Next kit for the shop: a toy dart launcher that's worn on the forearm and worked by squeezing the hand. It's air-powered, with no motor and no batteries. It's for children of ten and up who like building things, and they put it together themselves. We sell online only, about 50,000 a year, in the middle of the price range, so cost matters but it can't feel flimsy.

It takes three standard foam darts (13 x 72 mm), fires one per squeeze and carries three spares. A lobbed dart should cross a room, say 5 m. A ten-year-old has to fire it again and again, so the squeeze can't need more than 40 N. I'd like some theatre: the barrels lie low, rise by at least 25 mm on the first squeeze, and stay up until somebody folds them on purpose. The outer two should adjust from straight ahead to at least 10 degrees outward. The hand must be able to tilt a little at the wrist and still fire, and the fit along the forearm should adjust by 50 mm. Built up, keep it within 330 mm long, 160 wide, 250 high and 550 g. It has to pass EN 71-1 and ASTM F963.

Now returns, which eat our margin. Kits come back as "broken" when they were only built wrong, so the drive shouldn't go together out of step. One small screwdriver has to do, with no glue for the buyer. Parcels get thrown about, so no brittle bits. And some kid will squeeze it as hard as he can, say 100 N, and that mustn't break it either.

---

The 40 N squeeze rules this job. Everything that happens on a pull has to be paid for by four small fingers: storing the shot, choosing the barrel, and the first time also lifting the barrels. The second load case is the 100 N squeeze, which must end on something solid and not on gear teeth.

**One puff, three barrels**

Three pistons, one per barrel, would be the obvious layout. Each needs a spring of about 14 N at the end of its stroke. Cocked together they ask for 3 x 14 N, plus 11 N of return springs and 7 N for catches and lift. That is 60 N at the carriage and 54 N at the fingers, before any gear friction, so it loses. I use one piston and a valve that sends its air to each barrel in turn.

The cylinder is itself the valve: an acetal drum with two ports in its end face and three outlets behind it. Pointed pins on the carriage turn it 30 degrees on the pull and 30 on the return. The turn is finished at 17.3 mm of carriage travel and the piston is let go at 18.3, so the port is open in time.

The piston sweeps about 6.7 ml (21.6 mm mean bore, 18.3 mm stroke). Pushing a dart along its 25 mm of sealed bore takes 3.2 ml, and a tube holds another 2.6 ml. A cylinder up beside the barrels would save the tubes, but then the whole drive would have to follow the lift. I keep it in the chassis and accept the lost air. The piston's O-ring is squeezed only 3 to 11 %, to keep its drag low.

**Getting the squeeze past the wrist**

The fingers pull a tray in front of a palm rest, between two side arms that hinge at the wrist. A cord could carry the pull across that hinge, but a child would have to set its length, and the stroke holds only 3.3 mm in reserve beyond the release point. So I use racks. In each arm the trigger's rack turns a ten-tooth pinion, which drives a rack up the arm to a second pinion on the wrist axis. Because that pinion shares the hinge's axis, a tilt of 10 degrees moves the rack by only 0.9 mm. From there an 18-tooth wheel drives a 30-tooth one, whose 15-tooth pinion pushes a top rack and the carriage. A pull of 24 mm gives 24/5 x 18/30 x 7.5 = 21.6 mm.

Driving from one side only would put 32 N some 21 mm off the carriage's centre line and cock it in its guides, so both arms drive.

The squeeze comes to (14 + 11 + 7) x 0.9 = 29 N without gear friction. I allow 35 N with silicone grease and up to 55 N dry, so we grease the drive before packing and put more grease into the kit.

Each arm rack carries about 16 N. With 3.2 mm of full face and a form factor of 0.2, that is 25 MPa at the root of a module 1 tooth, against about 60 MPa for acetal. That 60 is for a single pull; how many squeezes the teeth last has to be shown on greased racks before release. The ten-tooth pinions are shifted by 0.4 of a module, or they would be undercut.

For the hard squeeze, the trigger rack's tongue runs into the end of a slot in each arm. Half of 100 N on 2.2 x 1.6 mm is 14 MPa, and all of it on one side 28, against about 40 for ABS. The slot must end the pull before the carriage meets its own stop at 22.6 mm, and a wrist fully bent one way sends the carriage 0.8 mm further. After a pull of 25 mm it would reach that stop 0.7 mm early. Play in the gears would take up part of that, but the full 50 N a side would mean 78 MPa in the teeth, more than acetal's 60. With 24 mm it gets to 21.6 + 0.8 = 22.4 mm and stays 0.2 mm clear on nominal sizes. The tolerances of the parts between the two stops still have to be added up.

The width limit shapes the arms. Trigger rack and arm rack lie side by side along one 7.8 mm pinion, which keeps the glove at 133 mm over its hub caps.

**Lifting and spreading**

The carriage has about 18 mm to give, and the barrels must rise by more than 25. A wedge doing that would slope at 54 degrees or more and could jam dry. A scissor with 61 mm links going from 15 to 48 degrees rises 29.5 mm while its feet move 18.1 mm. The start is the hard part: a turret of about 1 N needs 1/tan 15° = 3.7 N there, but the springs push least then. Two slotted bars pull the feet and latch behind a yoke. Folding means lifting that yoke by its two buttons, one on each side, so it doesn't happen by accident.

The outer barrels swing on their front collars. A dial turns a crank, and the crank moves a slider with two 45 degree slots. Each slot takes a peg 20.5 mm behind a barrel's pivot, so 4.9 mm of slider travel gives 12 degrees outward. A rubber ring holds the setting.

**Materials and making**

At 50,000 a year, with more than fifty different plastic pieces, all of them are injection moulded. Shells, arms, links and most snap pieces are ABS, which bends where polystyrene would crack in a dropped parcel. Gears, racks, sear, drum and some other rubbing pieces are acetal. Walls are 1.6 mm: at 2 mm the shells would gain a quarter, which a child's arm would have to carry. Moulding asks for draft, 1 degree in general and about 0.6 on guiding faces, and for thick sections to be cored out.

I buy the screws, steel pins, O-rings, a 20 mm hook-and-loop strap and clear PVC tube of 5 x 3.5 mm. Springs are coiled from wire. Dart shafts are cut from foam tube, with moulded rubber tips that we glue on before packing. There are no wires. The three air tubes leave the rear cap, loop back over the top, pass a guide and the handle, and bend into the barrels on a radius of 15 mm, three times their diameter, so that they don't kink. That loop sets the rear end of the glove.

**Putting it together without getting it wrong**

The buyer builds the barrels, turret and lift, then the air unit, and lays them into the chassis. Housing cover and rear cap close it. With the carriage home on its stop, the large gears go in. Each wrist pinion has a notched shroud that passes its large gear at one angle only, so the two sides can't differ there. Gear housings, front block, hood, arms and palm rest follow, then clips, sights, tubes and strap. All 42 screws are cross-head.

One gap remains. The arm cover's slot refuses an arm rack laid a tooth too low, but only the instructions stop one laid a tooth too high. Both ten-tooth pinions need a keyed tooth that lets their racks in at one place only; where it stays clear during the pull has to be worked out.

Tubes pull off by hand. Regreasing the piston is slow: the arms must come off first, because they hide a screw of each gear housing.

**Against the brief**

- Three darts, one per squeeze, three spares: met. The spares sit in a clip under the chassis.
- 5 m lobbed: to be tested. I estimate 8 m/s, which gives 6.5 m without drag.
- 40 N squeeze: to be tested. Estimated at 35 N greased; missed if it is built dry. We therefore grease gears, racks, rollers, sliders, valve drum and piston ring before packing, from the first delivery on and at some cost in labour; the grease in the kit is for later.
- Rise of 25 mm: met, 29.5 mm. Staying up after the first squeeze: to be tested. The lift latches at 18.3 mm of carriage travel too, so a bent wrist leaves it the same 0.8 mm as the piston's release.
- Outer barrels 10 degrees out: met, 12 degrees.
- Wrist tilt: to be tested. The hand tilts 10 degrees each way, but with the wrist bent the carriage passes the piston's release point by only an estimated 3.3 - 2.5 = 0.8 mm.
- Forearm adjustment of 50 mm: met, 57 mm in steps of 3.8.
- Size: met, about 290 x 143 x 220 mm with wrist, lift and barrels at their worst. The outer air tubes are the widest point.
- 550 g: 435 g by estimate, to be weighed.
- EN 71-1 and ASTM F963: to be tested.
- Drive that can't go together out of step: missed at the arm racks.
- One screwdriver, no glue: to be tested. Three knurled pins have to be pushed home by hand.
- Parcel drops: to be tested.
- 100 N squeeze: to be tested. By the sum the trigger's stop takes it, but with the wrist fully bent one way the carriage ends only 0.2 mm short of its own stop. The short pull also leaves just 3.3 mm in reserve beyond the release point. Play, flex and a bent wrist take an estimated 2.5 mm of that, so with the wrist bent both the hard squeeze and the piston's release still need a test.
- Price: not costed. Moulds, bought parts and greasing must be priced before release.

I'd also try it on small hands early. From the back of the palm rest to the trigger is 74 mm, which is a long reach at ten. If they can't close it, the palm rest must become shallower.

The model that follows doesn't have the keyed pinions yet. Next come:

1. Keyed pinions: they hold up its release.
2. Tests of the hard squeeze, the piston's release and the lift's latch with a bent wrist: these hold it up too.
3. The life of the greased teeth, the tolerances between the two stops, and the price: these are due before release as well.

design.py (build123d, millimetres) builds the pieces and their assembly, and ends with product, the parts list, where each made piece names the folder of its shop programs. Its other words: bodies: what moves as one, the first standing still; joins: how the copies of a body hold; joints: a tree, each at 0 in the pose drawn; stops: copies that meet at the end of a range; loops: pins that close a linkage; couples: gears, screws, belts and cables; followers: pushed along until they touch; springs: their two ends; cables: drawn only; order: each copy with the way it comes from, and how far; show: about six seconds of the product at work; stands: false if it is held, hung or bolted down; along: threaded on before the wire is fixed; pushed: stays until it is moved on; yearly: how many are made in a year; spec: the ratings, loads, sizes and flows of such a product; drives: what moves each axis; tools: tool points with their payload. Part 1 of 3:

FILE: design.py
"""Glove: a moulded construction kit that is worn on the forearm.

A squeeze of the trigger runs through racks and pinions in both side arms to a carriage on the chassis. The first
squeeze raises the turret. Every squeeze cocks and trips one piston, and turns a valve drum to the next of three barrels.
"""

import math
from functools import cache

from build123d import *


# x runs rearward from the wrist axis and z up from it. Sizes across ("_Y") count from the middle plane to either side.
HUB_Z = 95.5  # wrist axis above the heel of the arms
LEFT, RIGHT = -1, 1
SIDES = (LEFT, RIGHT)

# Moulding
WALL, RIB, PLAY, GRIP = 1.6, 1.2, 0.2, 0.04  # GRIP: interference of pressed pegs
DRAFT, FINE, LEAD_IN = 1, 0.6, 30  # degrees; FINE on faces that guide or seal
PILOT_D, CLEAR_D, WELL_D, BOSS_D = 2.08, 2.9, 5.5, 5.4  # for 2.6 mm tapping screws
GATE_SINK = 0.5  # recess of a gate on a face that bears
HOOK_W, HOOK_T, BARB = 4, 1.1, 0.65  # snap hooks of the hood and hub caps

# Gears: module 1, pressure angle 20 degrees. Teeth, journals, guides, cams and seals are all assembled with silicone grease.
MODULE, PRESSURE, BACKLASH = 1, 20, 0.2
PITCH = math.pi * MODULE
PINION_TEETH, PINION_SHIFT = 10, 0.4
HUB_TEETH, WHEEL_TEETH = 18, 30
DRIVE_TEETH, DRIVE_SHIFT = 15, 0.2
PINION_R, DRIVE_R = MODULE * PINION_TEETH / 2, MODULE * DRIVE_TEETH / 2
PINION_MESH, DRIVE_MESH = PINION_R + PINION_SHIFT, DRIVE_R + DRIVE_SHIFT
WHEEL_X = -MODULE * (HUB_TEETH + WHEEL_TEETH) / 2
WHEEL_Y, SHAFT_D = (33, 38), 13
AXLE_D, JOURNAL_D, JOURNAL_PLAY = 3.6, 3.2, 0.25  # the large gears' axles; the pinions' journals, small against their pitch circles
AXLE_Y, JOURNAL_Y, SHROUD_Y, PINION_Y = (15.5, 42.8), (19.8, 59.8), (31.2, 32.4), (48.2, 56)  # ends of the large gear and the hub pinion, the latter's shroud, the lower pinion's teeth
PULL = 24  # travel of the trigger
STROKE = PULL / PINION_R * HUB_TEETH / WHEEL_TEETH * DRIVE_R  # travel of the carriage
SPARE = 1  # a swing of the wrist shifts the arm racks by up to this
# Carriage travel that latches the lift, that trips the sear, and to its stop. Play, flex and a bent wrist take 2.5 of the stroke, which leaves 19.1.
# The stop lies beyond the stroke by SPARE, so that a hard squeeze with a bent wrist still ends on the trigger's stop
LATCH_AT, TRIP_AT, MOST = 18.3, 18.3, STROKE + SPARE
ROLLER_D, ROLLER_W, STUB_D, STUB_L = 7.4, 3.6, 3.6, 1.8
ROLLER_REACH, GUIDE_PLAY = ROLLER_D / 2 + 0.02, 0.35  # a loaded rack bears on its roller, clear of the fixed guides

# Chassis
NOSE_X, SHOULDER_X, STEP_X, TAIL_X = -60, -13, 127.8, 135.8
NOSE_Y, CHANNEL_Y, CHASSIS_Y = 18.9, 15.25, 23
BELLY_Z, FLOOR_Z, STEP_Z, LEDGE_Z = -10.2, -8.6, -4.8, 5.8
RAIL_X, RAIL_Z, RAIL_ROOT_Y, RAIL_TIP_Y, RAIL_PITCH = (30.2, 121), (-3.2, 4), 26.5, 28, 3.8
HOUSING_SCREWS = [(-46, -5.5, NOSE_Y), (19, -4, CHASSIS_Y)]  # x, z and the face that they enter
BLOCK_SCREW, POST, POST_Z = (-40.5, 12.4), (83.5, 8.9), 21.4  # x, y
CLIP_SCREWS = [(107, 7.4), (123, -7.4)]
CAP_SCREWS = [(19.2, -7.4), (16.6, 22.6)]  # y, z: into the chassis, into the housing cover

# Gear housings and front block
HOUSING_Y, WRIST_D, WRIST_Y = (32.6, 41.6), 32, 48.6
STOP_R, STOP_ANGLES, SWING = (10, 13), (38, 234), 10  # the C-shaped wall, and the arms' swing to each side
KEEPER_R, KEEPER_ANGLE, KEEPER_D, KEEPER_Y = 11.5, 118, (5.2, 4.4), 58.15  # the boss on that wall, whose screw keeps the arm on the wrist
BLOCK_END_X, BLOCK_Z, CATCH_Z = -37.5, 17, 12
HOOD_HOOKS = [(x, y) for x in (-50, -42) for y in (-7.6, 7.6)]

# Side arms; u runs up the arm and v across it, both from the wrist axis
ARM_ANGLE, ARM_HUB_D = 46, 44.4
ARM_Y, SEAM_Y, LID_Y, COVER_Y, PANEL_Y = 43.5, 52, 56.3, 58, 60.5
ARM_OUTLINE = [(-14, -8), (12, 15), (18.4, 17.4, 4), (24, 22.8, 2), (31.2, 17, 2), (19.5, -13.5, 14), (1, -28, 20), (-27, -57.4), (-20.3, -58, 2),
               (-20.4, -65.4, 2), (-22.6, -68.5), (-22.9, -78.4, 2), (-71.7, -95.8, 2), (-82, -85.8, 2), (-82, -58, 2), (-71.9, -54, 6), (-59.8, -51.4, 4),
               (-52.6, -52.2), (-21, -19.3, 8), (-19, -8)]
FOOT_PANEL = [(-80.2, -60.5, 2.5), (-70.5, -55.8, 4), (-52, -57.5, 6), (-23.6, -59.8, 2.5), (-25, -77, 2.5), (-71.3, -93.8, 2.5), (-80.2, -85, 2.5)]
PEGS, PEG_D, PEG_Y = [(-65.4, -60.2), (-33.5, -60.4), (-75.5, -76)], 4.8, (45.1, 53.2)
HUB_SCREWS = [(-17.4, -17.6), (-1.8, -24)]
PEG_SEAT_Y, HUB_SEAT_Y, HUB_BOSS_Y = 54.9, 48.6, 50.9  # seats of the screw heads, and of the cover's two bosses
DOWEL, DOWEL_D = (-23.8, -27.5), 3.2
RACK_U, RACK_V, RACK_Y, TAB_U = (-115.8, 2.2), (-5.2, -9.6), (52.2, 56), -67.5
PINION_UV, ROLLER_UVS = (-89.5, -15), [(-84, RACK_V[0] + ROLLER_REACH), (0.3, RACK_V[1] - ROLLER_REACH)]
CAP_HOOK_R = 11.4

# Trigger and palm rest
TRIGGER_X, TRIGGER_Y, TRIGGER_Z, FINGERS = -88.5, 38, (-73, -66.5), 4
TONGUE_X, TONGUE_Y, TONGUE_Z = (-78, -62), 31.5, (-70.6, -68.4)  # joins each rack to the trigger
TRIGGER_RACK_X, TRIGGER_RACK_Z = (-79.2, -49.9), (-71, -65.3)
PALM_Z, CHEEK_Y, PALM_SCREW_X = -69.5, (35.6, ARM_Y), -17.5
PALM_ROWS = [(0, -51, -10.5, -54.5, -86), (14, -53.5, -12.5, -52, -84.5), (28, -58, -20, -55, -80.5), (37.3, -60, -24, -57.5, -77.5)]  # y, front, rear, top, bottom

# Carriage and air unit
AXIS_Z, SLIDER_Y, SLIDER_Z, SLIDER_X, ROD_D = 11, (16.4, 19.2, 22.8), (6, 16), (34, 64.8, 103), 4.4
TOP_RACK_Y, TOP_RACK_Z, RACK_PEGS, RACK_PEG_D = SLIDER_Y[1:], 14.2, (39, 48), 3.6
CROSSHEAD_X, CROSSHEAD_Z, TAB_Z = (54, 56, 57.5), (-1, 21), (8.5, 13.5)
DRUM_X, DRUM_D, BORE_D, CAM_D = (88, 133.6, 135.4), 25.2, 22.15, 30  # mouth, end of the bore, end face
# The drum's zigzag cam: its ramps turn it half a pitch on the pull and half on the return, and end at these travels of the carriage
CAM_TEETH, CAM_RAMP, CAM_LEAD, INDEXED_AT = 6, 13, 4.5, (17.3, 1.2)  # CAM_LEAD: degrees by which a pin lands past a tooth's point
INDEX_PINS, INDEX_W, INDEX_NOSE, INDEX_L = (83.9, 98.3), 2.8, 2.2, 4.5  # points of the front and rear pins
CAM_X = (INDEX_PINS[0] + INDEXED_AT[0] - CAM_RAMP, INDEX_PINS[1] + INDEXED_AT[1] + CAM_RAMP)  # points of the front and rear teeth
PORT_R, PORT_D, OUTLETS, SPINDLE_D, SPINDLE_X = 7, 2.6, (30, 150, 270), 5.2, 141.8
PORT_LAND_D, DRUM_FLOAT = 8, 0.15  # the flat lands that seal the ports, and the end float that lets air in on the return
PISTON_X, PISTON_D, PISTON_ROD = (104.8, 110.6), 20.9, 5.4
# A floating air seal: the ring is 0.7 larger outside than the bore, so it hugs the wall whatever the groove's scatter, and the air presses it
# to the groove's flank. Its squeeze is kept to 3 to 11 % along the drafted bore, so that the springs can move it
GROOVE_D, GROOVE_W, RING_BORE, RING_CORD = 16.9, 3, 17.5, 2.5
SEAR_PIVOT, SEAR_W, SEAR_SPRING, CATCH_X, HOOK_PLAY = (61, 24.3), 5, (72, 23.6), 83.4, 1.2
SEAR_EAR_L, SEAR_EAR_Y = 2.8, 4.6  # the ears on its tail stop it under the housing cover
LID_X, LID_Z, SIDE_RAIL_Y = (54, 126.3, 138), (16.3, 26.4, 28), (21.2, 24.2)
REAR_X, REAR_Y, SPIGOT_X = (127, TAIL_X, 137.5), 25, 147
SPIGOT_D, SPIGOT_TIP = 4.2, 1.2  # for tube of 5 x 3.5; a cone at the tip starts it
GUIDE_X, GUIDE_Z, GUIDE_PITCH, TUBE_D = (REAR_X[1], 143), 36.8, 6.6, 5
TUBE_BEND = 3 * TUBE_D + 0.3  # radius of the tubes' bends into the barrels, so that they don't kink
HANDLE_SCREW, SEAT_Z = (90.5, 28.8), 29.2
YOKE_X, YOKE_Z, YOKE_LIFT = (128, 130.7, 135.6), -2, 3  # the beam between the two buttons: front, latching face and rear of its guides
YOKE_GUIDE_Y, YOKE_GUIDE_Z, LATCH_Z = (15.4, 16.8), 3.8, -4  # LATCH_Z: top of the lift bars' last teeth
YOKE_SPRING, FINGER_W = (133.1, 20.6), 2.4  # x, y of the yoke's springs, and the fingers that lift them
SPRING_D, SPRING_L, SPRING_PEG_D = 4.4, 8, 3.2  # the catch springs and the pad springs
MAIN_SPRING_D, RETURN_SPRING_D = 12, 6.4

# Scissor lift
LINK_L, LINK_W, RAISED, FOLDED = 61, 10, 48, 15  # degrees from level
FOOT_X, FOOT_Z, FOOT_PIN_D, PIVOT_D = 28, 2.4, 3, 4  # the fixed feet turn on a steel pin
PIN_D, NECK_D, PIN_HEAD_D, PIN_SEATS = 6, 4.6, 7.8, (10.1, 9.3)  # the centre pin; seats of its head and barb
INNER_Y, OUTER_Y, BAR_Y, TURRET_Y = (0.1, 7.2), (7.5, 11.5), (11.9, 14.9), (11.8, 14.4)
SPAN, RISE = LINK_L * math.cos(math.radians(RAISED)), LINK_L * math.sin(math.radians(RAISED))
FOLD = LINK_L * math.cos(math.radians(FOLDED)) - SPAN  # travel of the front feet
OVERRUN = MOST - LATCH_AT  # the front feet can go on past their latch by this
FRONT_X, TOP_Z = FOOT_X - SPAN, FOOT_Z + RISE

# Turret, barrels and darts
BASE_Z, TURRET_SEAM_Z, DECK_Z, SHELF_Z, NECK_SEAM_Z = 53, 58, 62.8, 63.7, 68
TURRET_PLAN = [(-17.6, 14.4, 2), (2, 14.4), (2, 42, 6), (31.5, 42, 6), (41.5, 28, 6), (46.5, 14.4), (74.4, 14.4, 13)]
TURRET_LUG_X = 76
TURRET_SCREWS = [(-11, 0), (16, -19), (16, 19)]
NECK_SCREW, NECK_BOSS_D = (71, -1.5), 8  # holds the deck down under the rear of the dial; its head is sunk to clear the housing cover when folded
DIAL_X, DIAL_D, DIAL_Z, FLUTES = 60, 40, (77.7, 86.3, 88.6), 32
CRANK_R, CRANK_ANGLE, CRANK_Z, CRANK_D, CRANK_PIN_D, SQUARE = 4.8, -65, (68, 69.6, 81), 8, 3.8, 5.4
DIAL_RANGE, DIAL_STOP_W, DIAL_SCREW_Z = (-61, 24), 3.6, 70.4
SPREAD_Z, SPREAD_IN, SPREAD_OUT = (58.7, 60.9), 1.6, 4.9  # the slider, and its travel for each way of the barrels
SPREAD_PEGS, SPREAD_PEG_D, SPREAD_PLAY = [(33.6, 0), (60, 4.5)], 3, 0.12  # two pegs of the base keep it square
SPREAD_STEP = SHELF_Z + WALL + PLAY - SPREAD_Z[0]
BARREL_X, BARREL_Y, BARREL_Z, BARREL_LEAD, BARREL_ROLL = 8, 29, 73.6, 10.2, 55
MUZZLE, BREECH, BARREL_D, SPIGOT_L = -52.4, 25.4, 16.6, (11.4, 21)  # from the front collar; shoulder and tip of the inlet
KEY_W, KEY_H = 1.6, 0.5  # sets the barrel's roll in its collars
COLLAR_PITCH, COLLAR_W, COLLAR_D, COLLAR_PEG_D, COLLAR_PEG_Z = 20.5, 10, 19.8, 5.2, 58.4
ROOF_Z, LUG_W, LUG_Z, SIGHT_X, SIGHT_T = 11.8, 4, (13.2, 15), (-44.4, -40.4), 2.2  # above the barrel's axis
DART_D, DART_L, DART_BORE, TIP_L, DART_X = 13, 72, 6, 6, 6  # standard 13 x 72 foam dart; DART_X: its tail
SEAT_D, SEAL_L, DART_RIB_D = 12.7, 25, 12.3  # the bore at the dart's tail, the length that seals, and over the ribs that grip

# Cuff
CUFF_X, CUFF_WINDOW, CUFF_WALL_Y, CUFF_TRAVEL = (27.8, 58.4), (32.2, 54), (29.2, 30.8), 57.5
CUFF_MID = sum(CUFF_X) / 2
PAD_W = 21
PAD_PIVOT, PAD_SPRING_Z, PAD_OPEN = (37, -9), -18, 12
STRAP_W, STRAP_T, STRAP_Z, BUCKLE_Y, BUCKLE_Z, BUCKLE_D = 20, 1.2, -24.5, 36, (-35.5, -46.5), 3

PLAN, SIDE, END = Plane.XY, Plane.XZ, Plane.YZ  # sketches in (x, y) over z, in (x, z) toward the left, in (y, z) toward the rear


def polar(r, angle, u=0, v=0):
    return u + r * math.cos(math.radians(angle)), v + r * math.sin(math.radians(angle))


def on_arm(u, v):
    return polar(v, ARM_ANGLE + 90, *polar(u, ARM_ANGLE))


def across(side, x, z, angle=0, y=0):
    """The plane of a piece whose own z points out to that side."""
    u, v = polar(1, angle)
    return Plane((x, side * y, z), x_dir=(u, 0, v), z_dir=(0, side, 0))


ARM = across(LEFT, 0, 0, ARM_ANGLE)
PINION_X, PINION_Z = on_arm(*PINION_UV)
ROLLER_Z = TOP_RACK_Z + ROLLER_REACH
KEEPER = polar(KEEPER_R, KEEPER_ANGLE)
CRANK_PIN = polar(CRANK_R, CRANK_ANGLE, DIAL_X)


# Sketches

def closed(turns):
    """A sketch round turns that straight lines join: each is one point, or the three points of an arc."""
    edges = []
    for before, here in zip(turns[-1:] + turns, turns):
        edges += [Edge.make_line(before[-1], here[0])] + ([Edge.make_three_point_arc(*here)] if len(here) == 3 else [])
    return Sketch([Face(Wire(edges))])


def several(sketches):
    """Sketches that lie apart, as one."""
    return Sketch([face for sketch in sketches for face in sketch.faces()])


def corners_of(corners, r=0):
    """Corners as (point, radius), anticlockwise."""
    points = [(Vector(c[0], c[1]), c[2] if len(c) > 2 else r) for c in corners]
    area = sum(a.cross(b).Z for (a, _), (b, _) in zip(points, points[1:] + points[:1]))
    return points if area > 0 else points[::-1]


def outline(corners, r=0, inset=0):
    """A closed outline through corners (u, v) or (u, v, radius), moved inward by inset."""
    points, turns = corners_of(corners, r), []
    for k, (point, radius) in enumerate(points):
        into, out = (point - points[k - 1][0]).normalized(), (points[(k + 1) % len(points)][0] - point).normalized()
        turn = math.atan2(into.cross(out).Z, into.dot(out))
        inward = Vector(0, 0, 1).cross(into + out).normalized()
        point = point + inward * (inset / math.cos(turn / 2))
        radius = max(radius - math.copysign(1, turn) * inset, 0) if radius else 0
        reach, bulge = radius * math.tan(abs(turn) / 2), radius * (1 / math.cos(turn / 2) - 1)
        turns.append((point - into * reach, point + inward * math.copysign(bulge, turn), point + out * reach) if radius > 0.35 else (point,))
    return closed(turns)


def both_y(corners):
    """Half of a plan (x, y), completed."""
    return [*corners, *((c[0], -c[1], *c[2:]) for c in corners[::-1] if c[1])]


def both_sides(corners):
    """Half of an end view (y, z), completed."""
    return [*corners, *((-c[0], *c[1:]) for c in corners[::-1] if c[0])]


def rect(u0, u1, v0, v1, r=0):
    return outline([(u0, v0), (u1, v0), (u1, v1), (u0, v1)], r)


def discs(places, d):
    with BuildSketch() as sketch:
        with Locations([tuple(p[:2]) for p in places]):
            Circle(d / 2)
    return sketch.sketch


def disc(u, v, d):
    return discs([(u, v)], d)


def slot(a, b, d):
    with BuildSketch() as sketch:
        with Locations(((a[0] + b[0]) / 2, (a[1] + b[1]) / 2)):
            SlotCenterToCenter(math.dist(a, b), d, rotation=math.degrees(math.atan2(b[1] - a[1], b[0] - a[0])))
    return sketch.sketch


def sector(r0, r1, start, end, u=0, v=0):
    with BuildSketch() as sketch:
        with BuildLine():
            inner, outer = (CenterArc((u, v), r, start, end - start) for r in (r0, r1))
            Line(inner @ 0, outer @ 0)
            Line(inner @ 1, outer @ 1)
        make_face()
    return sketch.sketch


def keeper_slot(d):
    """The way of the wrist's keeper boss through an arm and its cover."""
    with BuildSketch() as sketch:
        with BuildLine():
            arc = CenterArc((0, 0), KEEPER_R, KEEPER_ANGLE - SWING - 1, 2 * SWING + 2)
        SlotArc(arc, d)
    return sketch.sketch


def spokes(angles, start, end, width):
    return [Rot(0, 0, angle) * rect(start, end, -width / 2, width / 2) for angle in angles]


def between_ribs(axle_d, hub_d, ribs, width):
    """The pockets between the ribs that tie an axle to its hub."""
    return disc(0, 0, hub_d) - disc(0, 0, axle_d) - spokes(range(0, 360, 360 // ribs), 0, hub_d, width)


def pair(sketch, about=Plane.XZ):
    """A sketch with its mirror image: across v = 0, or across u = 0 with about=END."""
    with BuildSketch() as both:
        add(sketch)
        mirror(about=about)
    return both.sketch


def gear(teeth, shift=0, first=0):
    """An involute wheel with a tooth at the angle first. Shifted teeth are topped, to keep their land."""
    pitch_r, alpha = MODULE * teeth / 2, math.radians(PRESSURE)
    base, root, tip = pitch_r * math.cos(alpha), pitch_r + MODULE * (shift - 1.25), pitch_r + MODULE * (1 + shift / 2)
    thick = PITCH / 2 + 2 * shift * MODULE * math.tan(alpha) - BACKLASH / 2
    involute = lambda a: math.tan(a) - a
    half = lambda r: math.degrees(thick / 2 / pitch_r + involute(alpha) - involute(math.acos(min(base / r, 1))))
    start = max(base, root + 0.2)
    flank = (start, (start + tip) / 2, tip)
    tooth = lambda at: [[polar(root, at - half(start))], [polar(r, at - half(r)) for r in flank], [polar(r, at + half(r)) for r in flank[::-1]], [polar(root, at + half(start))]]
    return closed([turn for k in range(teeth) for turn in tooth(first + 360 * k / teeth)])


def rack_teeth(tooth_at, start, end, line, way):
    """Corners of the rack teeth between start and end, on that pitch line and pointing that way."""
    lean, half = math.tan(math.radians(PRESSURE)), PITCH / 4 - BACKLASH / 4
    places = [tooth_at + k * PITCH for k in range(math.ceil((start - tooth_at) / PITCH), math.floor((end - tooth_at) / PITCH) + 1)]
    profile = [(-1, -1.2 * MODULE), (-1, MODULE), (1, MODULE), (1, -1.2 * MODULE)]
    return [(u + flank * (half - high * lean), line + way * high) for u in places for flank, high in profile]


# Features

def block(plane, sketch, start, end, draft=DRAFT):
    """The sketch extruded from one level of its plane to another, narrowing by the draft."""
    base, way = plane.offset(start), plane.z_dir * math.copysign(1, end - start)
    solids = [extrude(base * face, abs(end - start), dir=way, mode=Mode.PRIVATE).solid() for face in sketch.faces()]
    walls = lambda solid: [f for f in solid.faces() if abs(f.normal_at().dot(way)) < 1e-6]
    return [s.draft(walls(s), Plane(base.origin, z_dir=way), draft) for s in solids] if draft else solids


def pad(plane, sketch, start, end, draft=DRAFT):
    add(block(plane, sketch, start, end, draft))


def pad_both(plane, sketch, low, widest, high, draft=DRAFT):
    """A pad that narrows to both sides of the parting."""
    add(block(plane, sketch, widest, low, draft) + block(plane, sketch, widest, high, draft))


def pocket(plane, sketch, start, end, draft=DRAFT):
    add(block(plane, sketch, start, end, draft), mode=Mode.SUBTRACT)


def trim(plane, sketch, reach=200):
    """Keeps what lies within the sketch, all the way through."""
    add(block(plane, sketch, -reach, reach, 0), mode=Mode.INTERSECT)


def turned(plane, profile):
    """A profile of (radius, level) corners, revolved about the plane's normal."""
    half = Plane(plane.origin, x_dir=plane.x_dir, z_dir=-plane.y_dir)
    revolve(half * outline(profile), Axis(plane.origin, plane.z_dir))


def pilots(plane, places, start, end):
    pocket(plane, discs(places, PILOT_D), start, end, FINE)


def screw_wells(plane, places, mouth, seat, through):
    pocket(plane, discs(places, WELL_D + 0.02 * abs(seat - mouth)), mouth, seat, FINE)
    pocket(plane, discs(places, CLEAR_D), seat, through, FINE)


def spigots(plane, places, root, tip):
    pad(plane, discs(places, SPIGOT_D), root, tip - SPIGOT_TIP, FINE)
    pad(plane, discs(places, SPIGOT_D - 2 * (tip - SPIGOT_TIP - root) * math.tan(math.radians(FINE))), tip - SPIGOT_TIP, tip, 15)


def snap_hook(plane, top, root, catch):
    """A hook that hangs from a plate (top to root) with its barb toward the plane's x, and the window that forms the barb."""
    with BuildPart() as hook:
        pad(plane, rect(-HOOK_T - 0.1, BARB + 0.1, -HOOK_W / 2, HOOK_W / 2), root + 0.2, catch - 1.3, FINE)
        lead = Plane(plane.origin, x_dir=plane.x_dir, z_dir=-plane.y_dir)
        pocket(lead, outline([(BARB + 0.6, catch + 0.5), (-0.3, catch - 1.4), (BARB + 0.6, catch - 1.4)]), -HOOK_W, HOOK_W, 0)
    add(hook.part)
    pocket(plane, rect(-0.1, 2.1, -HOOK_W / 2 - 0.3, HOOK_W / 2 + 0.3), top, catch, FINE)


def mirrored(piece):
    with BuildPart() as other:
        add(mirror(piece, about=Plane.XZ, mode=Mode.PRIVATE))
    return other.part


def to_both(place):
    return [(place[0], side * place[1]) for side in SIDES]


# Chassis and what is screwed to it

def rail_teeth(start, count, root, tip):
    """Corners of the teeth that lock the cuff, from root to tip across."""
    return [(start + k * RAIL_PITCH + x, y) for k in range(count) for x, y in ((-1.35, root), (-0.75, tip), (0.75, tip), (1.35, root))]


def make_chassis():
    parting = RAIL_Z[0]
    with BuildPart() as chassis:
        plan = both_y([(NOSE_X, NOSE_Y, 2), (SHOULDER_X, NOSE_Y), (SHOULDER_X, CHASSIS_Y), (TAIL_X, CHASSIS_Y)])
        pad_both(PLAN, outline(plan), BELLY_Z, parting, LEDGE_Z, FINE)
        teeth = rail_teeth(CUFF_MID - 2.5 * RAIL_PITCH, 23, RAIL_ROOT_Y, RAIL_TIP_Y)
        rail = [(RAIL_X[0], CHASSIS_Y - 1), (RAIL_X[0], RAIL_ROOT_Y), *teeth, (RAIL_X[1], RAIL_ROOT_Y), (RAIL_X[1], CHASSIS_Y - 1)]
        pad(PLAN, pair(outline(rail)), *RAIL_Z, FINE)
        pocket(PLAN, pair(rect(RAIL_X[0] + WALL, RAIL_X[1] - WALL, CHASSIS_Y + 0.2, RAIL_ROOT_Y - 1.3)), parting, RAIL_Z[1] - WALL, FINE)
        channel = [(NOSE_X + WALL, NOSE_Y - WALL), (-32, NOSE_Y - WALL), (-32, CHANNEL_Y), (TAIL_X + 5, CHANNEL_Y)]
        pocket(PLAN, outline(both_y(channel)), LEDGE_Z, FLOOR_Z, FINE)
        # Each side wall is double, and cored from below between its webs.
        hollow = CHANNEL_Y + WALL, CHASSIS_Y - WALL
        bays = (SHOULDER_X + WALL, 16.8), (21.2, 25.8), (30.2, 72), (73.5, 118)
        bearing = rect(-3.2, 3.2, JOURNAL_Y[0], CHASSIS_Y)
        pocket(PLAN, pair(several(rect(*x, *hollow) for x in bays) - bearing), BELLY_Z, LEDGE_Z - WALL, FINE)
        pocket(PLAN, pair(rect(CUFF_X[1] + 1.5, CUFF_X[1] + 6, hollow[1] - 0.5, CHASSIS_Y + 1)), BELLY_Z, BELLY_Z + 2.6)
        pocket(PLAN, rect(-31, 20, -CHANNEL_Y - 0.6, CHANNEL_Y + 0.6), LEDGE_Z, LEDGE_Z - 1.4, LEAD_IN)  # leads the lift bars in
        pocket(PLAN, pair(rect(119.5, STEP_X + 0.4, *hollow)), LEDGE_Z, FLOOR_Z, FINE)
        pocket(PLAN, rect(STEP_X - 0.1, TAIL_X + 5, -30, 30), LEDGE_Z, STEP_Z, FINE)
        slope = outline([(RAIL_X[1] + 0.3, LEDGE_Z + 0.1), (STEP_X - 1, STEP_Z), (STEP_X + 1, STEP_Z), (STEP_X + 1, LEDGE_Z + 0.1)])
        for side in SIDES:
            pocket(SIDE, slope, side * 19, side * 30, 0)
        # Posts of the housing cover, the carriage's two stops and the drum's saddle
        pad(PLAN, discs(to_both(POST), 5.75), FLOOR_Z, POST_Z, FINE)
        pocket(PLAN, discs(to_both(POST), 3), BELLY_Z, POST_Z - 9.5, FINE)
        pilots(PLAN, to_both(POST), POST_Z, POST_Z - 8)
        pad(PLAN, pair(rect(CROSSHEAD_X[2] + MOST, POST[0] - 2, POST[1] - 0.7, POST[1] + 0.7)), FLOOR_Z, 3, FINE)
        pad(PLAN, rect(CROSSHEAD_X[0] - 1.6, CROSSHEAD_X[0], -11, 11), FLOOR_Z, 2, FINE)
        pad(PLAN, rect(CAM_X[1] + 2, CAM_X[1] + 2 + WALL, -11, 11), FLOOR_Z, 3, FINE)
        pocket(END, disc(0, AXIS_Z, DRUM_D - 0.5), CAM_X[1] + 1, CAM_X[1] + 5, 0)
        # Two prongs cradle the top rollers until the front block shuts them in
        pad(PLAN, pair(rect(WHEEL_X - 1.8, WHEEL_X + 1.8, 16.4, NOSE_Y - 0.2)), LEDGE_Z, ROLLER_Z - 1.4, FINE)
        pocket(SIDE, disc(WHEEL_X, ROLLER_Z, STUB_D + JOURNAL_PLAY), -NOSE_Y, NOSE_Y, 0)
        # Bosses of the front block and the gear housings
        x, y = BLOCK_SCREW
        pad(PLAN, pair(rect(x - 3.2, x + 3.2, y, NOSE_Y - 1) + disc(x, y, 8.4)), FLOOR_Z, LEDGE_Z)
        x, z, _ = HOUSING_SCREWS[0]
        pad(PLAN, pair(rect(x - 2.8, x + 2.8, 10.5, NOSE_Y - 1)), FLOOR_Z, z + BOSS_D / 2)
        screw_wells(PLAN, to_both(BLOCK_SCREW), BELLY_Z, LEDGE_Z - WALL, LEDGE_Z)
        pocket(PLAN, rect(-38, 20, -9, 9, 3), FLOOR_Z, BELLY_Z)
        pocket(PLAN, discs(CLIP_SCREWS, CLEAR_D), FLOOR_Z, BELLY_Z)
        for side in SIDES:
            for x, z, face in HOUSING_SCREWS:
                pilots(SIDE, [(x, z)], side * (face + 0.1), side * (face - 7))
            pocket(SIDE, disc(WHEEL_X, 0, AXLE_D + JOURNAL_PLAY), side * NOSE_Y, side * (CHANNEL_Y - 1), FINE)
            pocket(SIDE, disc(0, 0, JOURNAL_D + JOURNAL_PLAY), side * CHASSIS_Y, side * (JOURNAL_Y[0] - 0.5), FINE)
            pocket(SIDE, disc(FOOT_X, FOOT_Z, FOOT_PIN_D + 0.25), side * CHASSIS_Y, side * (CHANNEL_Y - 1), FINE)
        y, z = CAP_SCREWS[0]
        pilots(END, [(-y, z), (y, z)], TAIL_X + 0.1, TAIL_X - 7)
    return chassis.part


def make_dart_clip():
    """Three channels for spare darts; the two screw bosses bulge into them and grip the foam."""
    front, depth = CUFF_MID + CUFF_TRAVEL, -19.6
    with BuildPart() as clip:
        pad(PLAN, rect(front, REAR_X[2], -CHASSIS_Y, CHASSIS_Y, 1), BELLY_Z, depth)
        for k in (-1, 0, 1):
            y = 2 * k * CLIP_SCREWS[0][1]
            pocket(PLAN, rect(front - 2, REAR_X[2] + 2, y - DART_D / 2 - 0.25, y + DART_D / 2 + 0.25), depth, BELLY_Z - WALL)
        pad(PLAN, discs(CLIP_SCREWS, 4.8), BELLY_Z - WALL, depth)
        pilots(PLAN, CLIP_SCREWS, BELLY_Z, BELLY_Z - 7.5)
        ribs = [front + 4.8 + 5.5 * k for k in range(6)]
        pad(PLAN, pair(several(rect(x - 0.9, x + 0.9, CHASSIS_Y - 1.35, CHASSIS_Y - 0.25) for x in ribs)), depth, depth - 1.2, 5)
        pocket(SIDE, outline([(front - 1, BELLY_Z - WALL - 0.3), (front + 3.5, depth - 0.1), (front - 1, depth - 0.1)]), -30, 30, 0)
    return clip.part


def make_front_block():
    """Carries the hood, and the two rollers that keep the top racks in mesh."""
    near, far, root, lug = TOP_RACK_Y[0] - 0.35, TOP_RACK_Y[1] + 0.35, BLOCK_END_X - 1.2, 5.2
    with BuildPart() as front:
        pad(PLAN, rect(NOSE_X, BLOCK_END_X, -NOSE_Y, NOSE_Y, 2), LEDGE_Z, BLOCK_Z, FINE)
        pocket(PLAN, rect(NOSE_X + WALL, BLOCK_END_X - WALL, WALL - NOSE_Y, NOSE_Y - WALL), LEDGE_Z, BLOCK_Z - WALL, FINE)
        with BuildPart():
            pad(PLAN, pair(rect(root, WHEEL_X + lug + 0.4, near - 2.4, far + 2.4)), LEDGE_Z, ROLLER_Z + lug, FINE)
            trim(SIDE, outline([(root - 1, LEDGE_Z), (WHEEL_X + lug + 0.3, LEDGE_Z), (WHEEL_X + lug, ROLLER_Z + lug, 5), (WHEEL_X - lug, ROLLER_Z + lug, 4.5),
                                (WHEEL_X - lug - 0.3, BLOCK_Z), (root - 1, BLOCK_Z)]))
            pocket(PLAN, pair(rect(root - 2, 0, near, far)), LEDGE_Z, TOP_RACK_Z + 0.4, FINE)
            pocket(PLAN, pair(rect(WHEEL_X - lug - 1, 0, near, far)), LEDGE_Z, ROLLER_Z + lug, FINE)
            pocket(PLAN, pair(rect(root - 2, 0, far - 1, far + 5)), LEDGE_Z, 10)
        with BuildPart():
            pad(PLAN, pair(rect(WHEEL_X - lug, WHEEL_X + lug, far + 1, far + 3.2)), 10, ROLLER_Z + lug, FINE)
            trim(SIDE, outline([(WHEEL_X - 3.6, 10), (WHEEL_X + 3.6, 10), (WHEEL_X + 3.4, ROLLER_Z + 3.4, 3.3), (WHEEL_X - 3.4, ROLLER_Z + 3.4, 3.3)]))
        seat = (STUB_D + JOURNAL_PLAY) / 2
        with BuildPart(mode=Mode.SUBTRACT):
            pad(PLAN, rect(WHEEL_X - lug, WHEEL_X + lug, -far - STUB_L - 0.1, far + STUB_L + 0.1), LEDGE_Z, ROLLER_Z + lug, FINE)
            trim(SIDE, outline([(WHEEL_X - seat - 0.2, 0), (WHEEL_X + seat + 0.2, 0), (WHEEL_X + seat, ROLLER_Z + seat, 1.85), (WHEEL_X - seat, ROLLER_Z + seat, 1.85)]))
        # Screwed from below, next to the rollers and clear of the hood's hooks
        pad(PLAN, discs(to_both(BLOCK_SCREW), BOSS_D), BLOCK_Z - WALL, LEDGE_Z)
        pilots(PLAN, to_both(BLOCK_SCREW), LEDGE_Z, BLOCK_Z - WALL)
        y = HOOD_HOOKS[1][1]
        pad(PLAN, pair(rect(NOSE_X + 1, BLOCK_END_X - 1, y - 1.6, y - 0.05)), BLOCK_Z - WALL, CATCH_Z, FINE)
        for x, _ in HOOD_HOOKS[::2]:
            pocket(PLAN, pair(rect(x - 2.3, x + 2.3, y, y + 2.2)), BLOCK_Z, BLOCK_Z - WALL, 0)
        pocket(PLAN, rect(NOSE_X + 3, BLOCK_END_X - 3, -4, 4), BLOCK_Z, BLOCK_Z - WALL)
        pocket(PLAN, pair(several(rect(x - 2.2, x + 2.2, 15, 16.6) for x, _ in HOOD_HOOKS[::2])), BLOCK_Z, BLOCK_Z - WALL)
    return front.part


@cache
def make_left_gear_housing():
    (front_x, front_z, _), (rear_x, rear_z, _) = HOUSING_SCREWS
    inside, face = HOUSING_Y
    leg = -55, -13.5, 0.5
    with BuildPart() as housing:
        # The rear leg's rib shuts in the scissor's foot pin, and stops the cuff.
        rear_leg = disc(rear_x, rear_z, 8.8) + slot((rear_x, rear_z), (CUFF_X[0] - 1.9, FOOT_Z), 3.6)
        pad(SIDE, disc(WHEEL_X, 0, 36.8) + disc(0, 0, 35) + rect(leg[0], -35, *leg[1:]) + rear_leg, inside, face)
        # Its finger keeps the top rack's pegs in the slider, and the slider on the crosshead
        pad(SIDE, rear_leg + slot((rear_x, rear_z), (rear_x, SLIDER_Z[0] + 1.5), 3.6), inside, CHASSIS_Y)
        pad(SIDE, rect(leg[0], -40.9, *leg[1:]), inside, NOSE_Y)
        pad(SIDE, disc(0, 0, WRIST_D), face, WRIST_Y, FINE)
        pocket(SIDE, disc(WHEEL_X, 0, 33.4), inside, face - WALL)
        pocket(SIDE, disc(0, 0, WRIST_D - 2 * WALL), inside, WRIST_Y - WALL)
        pad(SIDE, disc(0, 0, SHAFT_D + 4), WRIST_Y - WALL, WHEEL_Y[1] + 0.4)
        pocket(SIDE, disc(0, 0, SHAFT_D + 1), WHEEL_Y[1] + 0.4, WRIST_Y, FINE)  # the hub pinion's shaft runs clear of this
        pad(SIDE, sector(*STOP_R, *STOP_ANGLES), WRIST_Y, 54.6)
        pocket(SIDE, sector(STOP_R[0] - 1, STOP_R[1] + 1, STOP_ANGLES[0] - 5, 88), 54.6, 53.8)
        pad(SIDE, disc(*KEEPER, KEEPER_D[0]), WRIST_Y, LID_Y - 0.4)
        pad(SIDE, disc(*KEEPER, KEEPER_D[1]), LID_Y - 0.4, KEEPER_Y)
        pilots(SIDE, [KEEPER], KEEPER_Y, KEEPER_Y - 8)
        pocket(SIDE, several(sector(11, 16.3, *angles, WHEEL_X) for angles in ((92, 176), (190, 218), (238, 268))), face, face - WALL, 0)
        pad(SIDE, several(sector(4.6, 9.6, angle - 5, angle + 5, WHEEL_X) for angle in range(90, 280, 18)), face, face + 0.4, 0)
        pad(SIDE, disc(WHEEL_X, 0, 7), face, face + 0.8)
        pocket(SIDE, disc(WHEEL_X, 0, AXLE_D + JOURNAL_PLAY), face - WALL, face + 0.8, 0)
        pocket(SIDE, rect(-50, -42.4, leg[1] + WALL, leg[2] - WALL), face, NOSE_Y + WALL)
        pocket(SIDE, disc(front_x, front_z, CLEAR_D), NOSE_Y + WALL, NOSE_Y)
        pocket(SIDE, rect(leg[0] + 1.5, -51.3, leg[1] + WALL, leg[2] - WALL), NOSE_Y, 35, FINE)
        pocket(PLAN, rect(-57, -50.2, -43, -36.6) - disc(-50.2, -36.6, 10.1), -20, 5, 0)
        screw_wells(SIDE, [(rear_x, rear_z)], face, CHASSIS_Y + WALL, CHASSIS_Y)
    return housing.part


def make_right_gear_housing():
    return mirrored(make_left_gear_housing())


# Gear train

def make_large_gear():
    web, hub_d, thrust = WHEEL_Y[0], 17.8, HOUSING_Y[1] - WALL - PLAY
    with BuildPart() as wheel:
        pad(PLAN, gear(WHEEL_TEETH, first=180 / WHEEL_TEETH), *WHEEL_Y, 0)
        pocket(PLAN, disc(0, 0, 24), WHEEL_Y[1], web + WALL)
        pad_both(PLAN, disc(0, 0, hub_d), 24, web, thrust)
        pad(PLAN, gear(DRIVE_TEETH, DRIVE_SHIFT, 180 / DRIVE_TEETH), 24, NOSE_Y + PLAY, 0)
        pocket(PLAN, between_ribs(AXLE_D + 0.2, hub_d - 3.2, 3, 1), thrust, 24 + WALL, FINE)
        pocket(PLAN, between_ribs(AXLE_D + 0.8, 9.6, 3, 1.6), 24 + WALL, NOSE_Y + 2.4, FINE)
        pad(PLAN, disc(0, 0, AXLE_D), NOSE_Y + PLAY, AXLE_Y[0], FINE)
        pad(PLAN, disc(0, 0, AXLE_D), thrust, AXLE_Y[1], FINE)
    return wheel.part


def make_hub_pinion():
    """It runs on its two end journals. Its own x points at the large gear when the carriage is home."""
    root, shoulder, lead = RACK_Y[0] - 1.2, CHASSIS_Y + PLAY, RACK_Y[1] - 0.6
    teeth = gear(PINION_TEETH, PINION_SHIFT, 180 / PINION_TEETH)
    with BuildPart() as pinion:
        pad(PLAN, gear(HUB_TEETH, first=180 / HUB_TEETH), SHROUD_Y[1], WHEEL_Y[1], 0)
        # The large gear's teeth pass this shroud only at its notch, so that both sides go in timed alike
        pad(PLAN, disc(0, 0, MODULE * (HUB_TEETH + 2.4)) - sector(7.2, 12, -28, 28), SHROUD_Y[1], SHROUD_Y[0], 0)
        pad(PLAN, disc(0, 0, SHAFT_D), SHROUD_Y[0], shoulder, FINE)
        pad(PLAN, disc(0, 0, SHAFT_D), WHEEL_Y[1], root, FINE)
        pad(PLAN, teeth, root, lead, 0)
        pad(PLAN, teeth, lead, RACK_Y[1], 15)
        pocket(PLAN, between_ribs(JOURNAL_D + 0.2, SHAFT_D - 2.4, 3, 1), shoulder, root - WALL, FINE)
        pocket(PLAN, between_ribs(JOURNAL_D + 0.8, 6.6, 3, 1.7), root - WALL, root + 1.8, FINE)
        for start, end in zip((shoulder, RACK_Y[1]), JOURNAL_Y):
            pad(PLAN, disc(0, 0, JOURNAL_D), start, end, FINE)
    return pinion.part


def make_lower_pinion():
    with BuildPart() as pinion:
        pad(PLAN, gear(PINION_TEETH, PINION_SHIFT), *PINION_Y, 0)
        pad(PLAN, disc(0, 0, 7), PINION_Y[0], ARM_Y + WALL + PLAY)
        pocket(PLAN, disc(0, 0, JOURNAL_D + 0.2 + JOURNAL_PLAY), ARM_Y + WALL + PLAY, PINION_Y[1], FINE)
        pocket(PLAN, disc(0, 0, 4.4), PINION_Y[1], PINION_Y[1] - 1.2)
        pocket(PLAN, rect(0, PINION_R + 2, -1.3, 1.3), PINION_Y[1], PINION_Y[1] - GATE_SINK)  # sinks the gate mark
    return pinion.part


def make_roller():
    with BuildPart() as roller:
        pad_both(PLAN, disc(0, 0, ROLLER_D), -ROLLER_W / 2, 0, ROLLER_W / 2, FINE)
        pad_both(PLAN, disc(0, 0, STUB_D), -ROLLER_W / 2 - STUB_L, 0, ROLLER_W / 2 + STUB_L, FINE)
        pocket(PLAN, disc(0, 0, 1.6), -ROLLER_W / 2 - STUB_L, ROLLER_W / 2 + STUB_L, FINE)
    return roller.part


@cache
def make_left_arm_rack():
    """Its own x runs up the arm."""
    (low, high), (back, belly) = RACK_U, RACK_V
    # The lower pinion has a gap toward the trigger rack; this rack meets it ARM_ANGLE further round.
    lower = rack_teeth(PINION_UV[0] + math.radians(ARM_ANGLE) * PINION_R, low + 1, PINION_UV[0] + 2, PINION_UV[1] + PINION_MESH, -1)
    # The hub pinion has a gap toward the front, and so at every pitch from there.
    upper = rack_teeth(math.radians((270 - ARM_ANGLE) % (360 / PINION_TEETH)) * PINION_R, -PULL - 1, high, -PINION_MESH, 1)
    waist = lower[-1][0] + 1.6, upper[0][0] - 1.6
    edge = [(low, back), (low, lower[0][1]), *lower, (waist[0], lower[0][1]), (waist[0] + 0.6, belly), (high, belly), (high, upper[0][1]),
            *upper[::-1], (waist[1], upper[0][1]), (waist[1] - 0.6, back)]
    with BuildPart() as rack:
        pad(SIDE, outline(edge), *RACK_Y, 0)
        bays = (waist[0] + 1.5, TAB_U - 2.5), (TAB_U - 1.3, TAB_U + 1.3), (TAB_U + 2.5, -48), (-46.8, waist[1] - 1.5)
        pocket(SIDE, several(rect(*u, back - 1.1, belly + 1.1) for u in bays), RACK_Y[1], RACK_Y[0] + WALL)
        grooves = rect(low + 1.2, waist[0] + 0.3, back - 2.1, back - 1), rect(waist[1] - 0.3, high - 1.2, belly + 1, belly + 2)
        pocket(SIDE, several(grooves), RACK_Y[1], RACK_Y[1] - 0.6)
        # Ribbed thumb tab
        pad(SIDE, rect(TAB_U - 2, TAB_U + 2, back - 0.5, 2.5), RACK_Y[0], RACK_Y[1] - 0.8, 0)
        ribs = [(TAB_U + 2.4 * k + u, v) for k in range(2, -3, -1) for u, v in ((0.8, 3.8), (0.4, 4.7), (-0.4, 4.7), (-0.8, 3.8))]
        pad_both(SIDE, outline([(TAB_U - 5.9, 2.2), (TAB_U + 5.9, 2.2), *ribs]), RACK_Y[0] - 1.4, RACK_Y[0], RACK_Y[1] + 0.6)
    return rack.part


def make_right_arm_rack():
    return mirrored(make_left_arm_rack())


@cache
def make_left_trigger_rack():
    (front, rear), (low, high), back = TRIGGER_RACK_X, TRIGGER_RACK_Z, ARM_Y + WALL + PLAY
    teeth = rack_teeth(PINION_X, front + 2, rear - 1.2, PINION_Z + PINION_MESH, -1)
    with BuildPart() as rack:
        pad(SIDE, rect(front, rear, low, high), back, back + WALL, 0)
        pad(SIDE, outline([(front, high), (front, teeth[0][1]), *teeth, (rear, teeth[0][1]), (rear, high)]), back + WALL, SEAM_Y - 0.3, 0)
        pad(SIDE, rect(*TONGUE_X, *TONGUE_Z), back, TONGUE_Y, FINE)
    return rack.part


def make_right_trigger_rack():
    return mirrored(make_left_trigger_rack())


@cache
def make_left_top_rack():
    nose, (low, high), shoulder = -75, SLIDER_Z, SLIDER_X[1]
    teeth = rack_teeth(WHEEL_X, nose + 0.5, WHEEL_X + 7, DRIVE_MESH, -1)
    edge = [(nose - 0.8, TOP_RACK_Z, 4.5), (nose - 0.8, teeth[0][1]), *teeth, (SHOULDER_X + 3, teeth[0][1]), (SHOULDER_X + 6, low), (shoulder, low, 4.9),
            (shoulder, high, 4.9), (-4, high, 2), (-7, TOP_RACK_Z)]
    with BuildPart() as rack:
        pad(SIDE, outline(edge), *TOP_RACK_Y, 0)
        pocket(SIDE, rect(nose + 3, SHOULDER_X + 2, 10.2, 12.8, 1), TOP_RACK_Y[1], TOP_RACK_Y[1] - 0.8)
        pocket(SIDE, rect(-2, RACK_PEGS[0] - 5, low + WALL, high - WALL, 1), TOP_RACK_Y[0], TOP_RACK_Y[1] - 2)
        pegs = discs([(x, AXIS_Z) for x in RACK_PEGS], RACK_PEG_D + GRIP)
        pad(SIDE, pegs, TOP_RACK_Y[0], SLIDER_Y[0] + 0.6, 0)
        pad(SIDE, pegs, SLIDER_Y[0] + 0.6, SLIDER_Y[0] + 0.1, LEAD_IN)
    return rack.part


def make_right_top_rack():
    return mirrored(make_left_top_rack())


# Side arms

def arm_shape(inset=0):
    return outline(ARM_OUTLINE, inset=inset) + disc(0, 0, ARM_HUB_D - 2 * inset)


@cache
def make_left_arm():
    floor, hub_floor = ARM_Y + WALL, WRIST_Y + PLAY + WALL
    rollers, (low, high) = [on_arm(*uv) for uv in ROLLER_UVS], TRIGGER_RACK_Z
    with BuildPart() as arm:
        pad(SIDE, arm_shape(), SEAM_Y, ARM_Y)
        pocket(SIDE, arm_shape(WALL), SEAM_Y, floor)
        pad(ARM, several(outline([(u, -19.2), (u - 0.4, -21.4), (u - 5.5, -20.2), (u - 5.5, -19.2)]) for u in range(-36, -60, -7)), SEAM_Y, ARM_Y)
        # Hub: it turns on the gear housing's boss, and the C-shaped wall stops it at the ends of the slot.
        pad(SIDE, disc(0, 0, ARM_HUB_D - 1.4), floor, hub_floor)
        pocket(SIDE, disc(0, 0, WRIST_D + 0.25), ARM_Y, WRIST_Y + PLAY, FINE)
        pocket(SIDE, several(sector(WRIST_D / 2 + WALL, 20.2, angle, angle + 115) for angle in (-70, 50, 170)), ARM_Y, WRIST_Y)
        pocket(SIDE, disc(0, 0, SHAFT_D + 0.8), hub_floor, WRIST_Y, 0)
        start, end, radii = STOP_ANGLES[0] - SWING, STOP_ANGLES[1] + SWING, (STOP_R[0] - 0.3, STOP_R[1] + 0.3)
        pad(SIDE, several(sector(*radii, angle, angle + 10) for angle in (start - 10, end)), hub_floor, SEAM_Y - 0.3, 0)
        pocket(SIDE, sector(*radii, start, end) + keeper_slot(KEEPER_D[0] + 0.6), hub_floor, WRIST_Y, 0)
        pad(SIDE, sector(20.2, 21.2, 0, 48), hub_floor, SEAM_Y - 0.3)
        # Ribs under the arm rack, and the channel of the trigger rack
        for v in (RACK_V[0] - 0.7, RACK_V[1] + 0.9):
            pad(ARM, rect(-81, -19, v - RIB / 2, v + RIB / 2) + rect(-117.6, -99, v - RIB / 2, v + RIB / 2), floor, SEAM_Y)
        pad(ARM, rect(13.6, 19.2, -4.4, -3.2) + rect(5, 18, -8.6, -7.4), hub_floor, SEAM_Y)
        pad(SIDE, rect(-81, -21.6, high + PLAY / 2, high + PLAY + RIB), floor, SEAM_Y)
        for x in ((-81, PINION_X - 7), (PINION_X + 7, -23.6)):
            pad(SIDE, rect(*x, low - PLAY - RIB, low - PLAY), floor, SEAM_Y - 0.3)
        # The end of this slot stops the trigger, so that a hard squeeze never reaches the gears
        pocket(SIDE, rect(TONGUE_X[0] - SPARE, TONGUE_X[1] + PULL, TONGUE_Z[0] - PLAY, TONGUE_Z[1] + PLAY), floor, ARM_Y, 0)
        pad(SIDE, disc(PINION_X, PINION_Z, JOURNAL_D + 0.2), floor, COVER_Y, FINE)
        pad(SIDE, sector(6.9, 8.1, -90, 24, PINION_X, PINION_Z), floor, SEAM_Y - 0.6)
        # Posts
        pad(SIDE, discs(PEGS, 7.6) + several(rect(x - 3.2, x + 3.2, high + RIB, z) for x, z in PEGS[:2]), floor, SEAM_Y)
        pocket(SIDE, discs(PEGS, PEG_D + 0.1), SEAM_Y, floor, FINE)
        pocket(SIDE, discs(PEGS, PEG_D + 1.2), SEAM_Y, SEAM_Y - 0.7, 45)  # lead-in, and room for the peg's gate mark
        pocket(SIDE, discs(PEGS, CLEAR_D), floor, ARM_Y)
        pad(SIDE, disc(*rollers[0], 6.6), floor, SEAM_Y)
        pocket(SIDE, disc(*rollers[0], STUB_D + 0.25), SEAM_Y, floor, FINE)
        pad(SIDE, disc(*rollers[1], 6.6), hub_floor, SEAM_Y)
        pocket(SIDE, disc(*rollers[1], STUB_D + 0.25), SEAM_Y, WRIST_Y, FINE)
        pad(SIDE, slot(DOWEL, polar(1.4, ARM_ANGLE - 90, *DOWEL), 6), floor, SEAM_Y)
        pocket(SIDE, disc(*DOWEL, DOWEL_D + 0.15), SEAM_Y, floor, FINE)
        pad(ARM, outline([(-78.2, RACK_V[0] - 0.7), (-72.8, RACK_V[0] - 0.7), (-72.8, 0.1, 2.6), (-78.2, 0.1, 2.6)]), floor, SEAM_Y - 0.3)
        pocket(ARM, disc(-75.5, -2.6, 3), SEAM_Y - 0.3, floor)
        pad(SIDE, discs(HUB_SCREWS, 8.2), floor, SEAM_Y)
        pocket(SIDE, discs(HUB_SCREWS, BOSS_D + 0.4), SEAM_Y, HUB_BOSS_Y)
        screw_wells(SIDE, HUB_SCREWS, ARM_Y, HUB_SEAT_Y, HUB_BOSS_Y)
    return arm.part


def make_right_arm():
    return mirrored(make_left_arm())

@cache
def make_left_arm_cover():
    rollers, (back, belly) = [on_arm(*uv) for uv in ROLLER_UVS], RACK_V
    with BuildPart() as cover:
        pad(SIDE, arm_shape(), SEAM_Y, LID_Y)
        pad(SIDE, arm_shape((LID_Y - SEAM_Y) * math.tan(math.radians(DRAFT))), LID_Y, COVER_Y, 30)
        pad(SIDE, outline(FOOT_PANEL), COVER_Y, PANEL_Y, 22)
        pad(SIDE, disc(PINION_X, PINION_Z, 19), PANEL_Y, PANEL_Y + 2.4, 30)
        pad(ARM, outline([(-23, -2), (-72, -2), (-64, -10), (-23, -10)]), COVER_Y, COVER_Y + 1.2, 35)
        pad(ARM, several(outline([(u, -11.6), (u - 3, -11.6), (u + 0.5, -18), (u + 3.5, -18)]) for u in range(-30, -60, -5)), COVER_Y, COVER_Y + 0.9, 25)
        pocket(SIDE, arm_shape(WALL), SEAM_Y, LID_Y)
        pocket(SIDE, outline(FOOT_PANEL, inset=1.5), LID_Y, PANEL_Y - WALL, 20)
        pocket(SIDE, disc(PINION_X, PINION_Z, 14), PANEL_Y - WALL, PANEL_Y + 0.6, 20)
        pocket(SIDE, disc(PINION_X, PINION_Z, 10.5) - disc(PINION_X, PINION_Z, 7.5), PANEL_Y + 2.4, PANEL_Y + 1.8, 10)
        pocket(SIDE, several(rect(-77.5, -61.5, z - 0.8, z + 0.8) for z in range(-68, -80, -4)), PANEL_Y, PANEL_Y - 0.6, 10)
        pocket(SIDE, outline([(-40, -63), (-27.5, -62.5), (-28.5, -67), (-38, -70)]), PANEL_Y, PANEL_Y - 0.6, 20)
        pocket(SIDE, outline([(21, 14.5), (24.4, 19), (28, 16.2), (24, 6.5)]), COVER_Y, COVER_Y - 0.6, 20)
        pocket(ARM, rect(TAB_U - SPARE - 2.2, TAB_U + PULL + SPARE + 2.2, -1.5, 4), SEAM_Y, RACK_Y[1] - 0.5)
        # Guides of the arm rack, and the outer bearings
        for u, v in (((-112, -94), back + GUIDE_PLAY + RIB / 2), ((-33, -26), back + GUIDE_PLAY + RIB / 2), ((-58, -30), belly - GUIDE_PLAY - RIB / 2)):
            pad(ARM, rect(*u, v - RIB / 2, v + RIB / 2), PANEL_Y - WALL if u[0] < -100 else LID_Y, SEAM_Y + 0.3)
        pad(SIDE, disc(PINION_X, PINION_Z, 7.4), PANEL_Y + 0.6, LID_Y)
        pocket(SIDE, disc(PINION_X, PINION_Z, JOURNAL_D + 0.1), LID_Y, PANEL_Y, FINE)
        pad(SIDE, disc(*rollers[0], 6.6), PANEL_Y - WALL, LID_Y - 0.1)
        pocket(SIDE, discs(rollers, STUB_D + JOURNAL_PLAY), LID_Y - 0.1, COVER_Y + 0.2, FINE)
        pad(SIDE, disc(0, 0, 6.6), COVER_Y, JOURNAL_Y[1])
        pocket(SIDE, disc(0, 0, JOURNAL_D + JOURNAL_PLAY), LID_Y, JOURNAL_Y[1], FINE)
        pocket(SIDE, disc(0, 0, JOURNAL_D + 1.2), LID_Y, LID_Y + 0.6, 45)
        pocket(SIDE, keeper_slot(KEEPER_D[1] + 0.5), LID_Y, COVER_Y, 0)
        pad(SIDE, discs(PEGS, 8.2), COVER_Y, SEAM_Y)
        pad(SIDE, discs(PEGS, 8.2), COVER_Y, PANEL_Y - 0.7)
        screw_wells(SIDE, PEGS, PANEL_Y, PEG_SEAT_Y, SEAM_Y)
        pocket(SIDE, discs(PEGS, PEG_D + 0.1), SEAM_Y, PEG_Y[1], FINE)
        pocket(SIDE, discs(PEGS, PEG_D + 1.2), SEAM_Y, SEAM_Y + 0.7, 45)
        pad(SIDE, disc(*DOWEL, DOWEL_D), LID_Y, SEAM_Y - 2, FINE)
        pad(SIDE, discs(HUB_SCREWS, BOSS_D), LID_Y, HUB_BOSS_Y, FINE)
        pilots(SIDE, HUB_SCREWS, HUB_BOSS_Y, COVER_Y - 0.9)
        pocket(ARM, pair(rect(CAP_HOOK_R - 2, CAP_HOOK_R + 0.05, -HOOK_W / 2 - 0.1, HOOK_W / 2 + 0.1), END), COVER_Y, LID_Y, 0)
    return cover.part


def make_right_arm_cover():
    return mirrored(make_left_arm_cover())


def make_arm_peg():
    """A sleeve on each foot screw that sets the cover to the arm."""
    with BuildPart() as peg:
        pad_both(PLAN, disc(0, 0, PEG_D), PEG_Y[0], SEAM_Y, PEG_Y[1], FINE)
        pocket(PLAN, disc(0, 0, CLEAR_D - 0.05), PEG_Y[1], PEG_Y[0], FINE)
    return peg.part


def make_hub_cap():
    """Its own z starts at the arm cover's face."""
    with BuildPart() as cap:
        turned(PLAN, [(0, 8.6), (7.6, 8.6, 0.6), (8.4, 6.6), (13, 6.6, 0.8), (14.4, 3.6), (19.2, 2.4, 0.8), (20.28, 1.1), (20.3, 0), (17.8, 0), (17.4, 1.2), (13.2, 2.3), (12.4, 5),
                      (7.2, 5), (6.5, 7), (0, 7)])
        pocket(PLAN, disc(0, 0, 12.6) - rect(-7, 7, -1.4, 1.4), 8.6, 7.95, 10)
        pocket(PLAN, pair(rect(-2, 2, CAP_HOOK_R + 0.4, 15)), 6.6, 5.9, 5)
        for angle in (0, 180):
            snap_hook(Plane((*polar(CAP_HOOK_R, angle), 0), x_dir=(*polar(1, angle), 0), z_dir=(0, 0, 1)), 6.6, 5, LID_Y - COVER_Y - 0.05)
    return cap.part


# Trigger and palm rest

def make_trigger():
    (low, high), step = TRIGGER_Z, 2 * TRIGGER_Y / FINGERS
    scallops = [c for k in range(FINGERS // 2) for c in ((TRIGGER_X - 0.9, k * step, 4), (TRIGGER_X + 5.5, (k + 0.5) * step, 9))]
    plan = both_y([*scallops, (TRIGGER_X - 1.8, TRIGGER_Y, 2.5), (-59, TRIGGER_Y, 2), (-50, 0, 20)])
    with BuildPart() as trigger:
        pad(PLAN, outline(plan), high - 1, low, 3)
        pad(PLAN, outline(plan), high - 1, high, 35)
        # One bay for each finger; the outer ones leave room for the sockets of the racks' tongues.
        near, far, socket = WALL / 2, step - WALL / 2, TONGUE_Y - WALL
        inner = [(TRIGGER_X + 3.6, near), (TRIGGER_X + 6.8, step / 2, 9), (TRIGGER_X + 3.6, far), (-56.6, far), (-52.8, near)]
        outer = [(TRIGGER_X + 3.6, step + near), (TRIGGER_X + 6.8, 1.4 * step, 6), (TRIGGER_X + 6, socket), (-59.2, socket), (-57, step + near)]
        pocket(PLAN, pair(several([outline(inner), outline(outer)])), high, low + WALL, 2)
        pocket(PLAN, pair(rect(TRIGGER_X + 3.8, TONGUE_X[0] - WALL, TONGUE_Y, TRIGGER_Y - 2)), low, high - WALL, 2)
        narrow = (ARM_Y + WALL + PLAY - TRIGGER_Y) * math.tan(math.radians(FINE)) + GRIP / 2
        for side in SIDES:
            pocket(SIDE, rect(TONGUE_X[0] + narrow, TONGUE_X[1] - narrow, TONGUE_Z[0] + narrow, TONGUE_Z[1] - narrow), side * TRIGGER_Y, side * TONGUE_Y, FINE)
    return trigger.part


def palm_dome(way, wall=0):
    """The upper (1) or lower (-1) swell of the palm rest, or the room in it."""
    sections = []
    for y, front, rear, top, bottom in [(-y, *row) for y, *row in PALM_ROWS[:0:-1]] + PALM_ROWS:
        crest, rim = (top if way > 0 else bottom) - way * wall, PALM_Z - way * (0.5 if wall else 0)
        front, rear, high = front + wall, rear - wall, crest - rim
        with BuildSketch(SIDE.offset(y * (1.02 if wall else 1))) as section:
            with BuildLine():
                Bezier((front, rim), (front + 1, rim + 0.9 * high), ((3 * front + rear) / 4, rim + 1.15 * high), ((front + 3 * rear) / 4, rim + 1.15 * high),
                       (rear - 1, rim + 0.85 * high), (rear, rim))
                Line((rear, rim), (front, rim))
            make_face()
        sections.append(section.sketch)
    return loft(sections, mode=Mode.PRIVATE)


def palm_shell(way, cheek, pegs):
    """One shell of the palm rest, with the hollow cheeks by which it is screwed between the arms."""
    edge, gap = TRIGGER_Z[way > 0] + way * 0.3, TONGUE_Z[way > 0] + way * 0.4
    (inner, outer), (front, rear), rim = CHEEK_Y, (-81.5, -22.5), PALM_Z - way * 4
    profile = [(front - 1, rim), *cheek, (rear + 1, rim)]
    flare = [(inner - 3, rim), (inner - 3, PALM_Z + way * 8.4), (outer + 3, PALM_Z + way * 21), (outer + 3, rim)]
    webs = several(rect(x - 2.2, x + 2.2, -50, 50) for x, _ in pegs)
    with BuildPart() as shell:
        add(palm_dome(way))
        with BuildPart():
            pad(PLAN, pair(outline([(front, inner, 3), (rear, inner), (rear, outer), (front, outer)])), PALM_Z, PALM_Z + way * 20, FINE)
            trim(SIDE, outline(profile))
            trim(END, pair(outline(flare), END))
        with BuildPart(mode=Mode.SUBTRACT):
            add(palm_dome(way, WALL + 0.1))
            add(block(PLAN, rect(-90, 0, 0.4 - inner, inner - 0.4), rim, PALM_Z + way * 20), mode=Mode.INTERSECT)
        with BuildPart(mode=Mode.SUBTRACT):
            pad(PLAN, pair(rect(front + 1.8, rear - 1.8, inner + WALL, outer - WALL)) - webs, PALM_Z, PALM_Z + way * 20, FINE)
            trim(SIDE, outline(profile, inset=WALL))
            trim(END, pair(outline(flare, inset=WALL), END))
        pocket(PLAN, rect(-90, -32.6, -TRIGGER_Y - 0.5, TRIGGER_Y + 0.5), PALM_Z, edge)
        pocket(PLAN, rect(-90, TONGUE_X[1] + PULL + SPARE, -50, 50), PALM_Z, gap, 0)
        for side in SIDES:
            pilots(SIDE, pegs, side * outer, side * (inner + 0.6))
    return shell.part
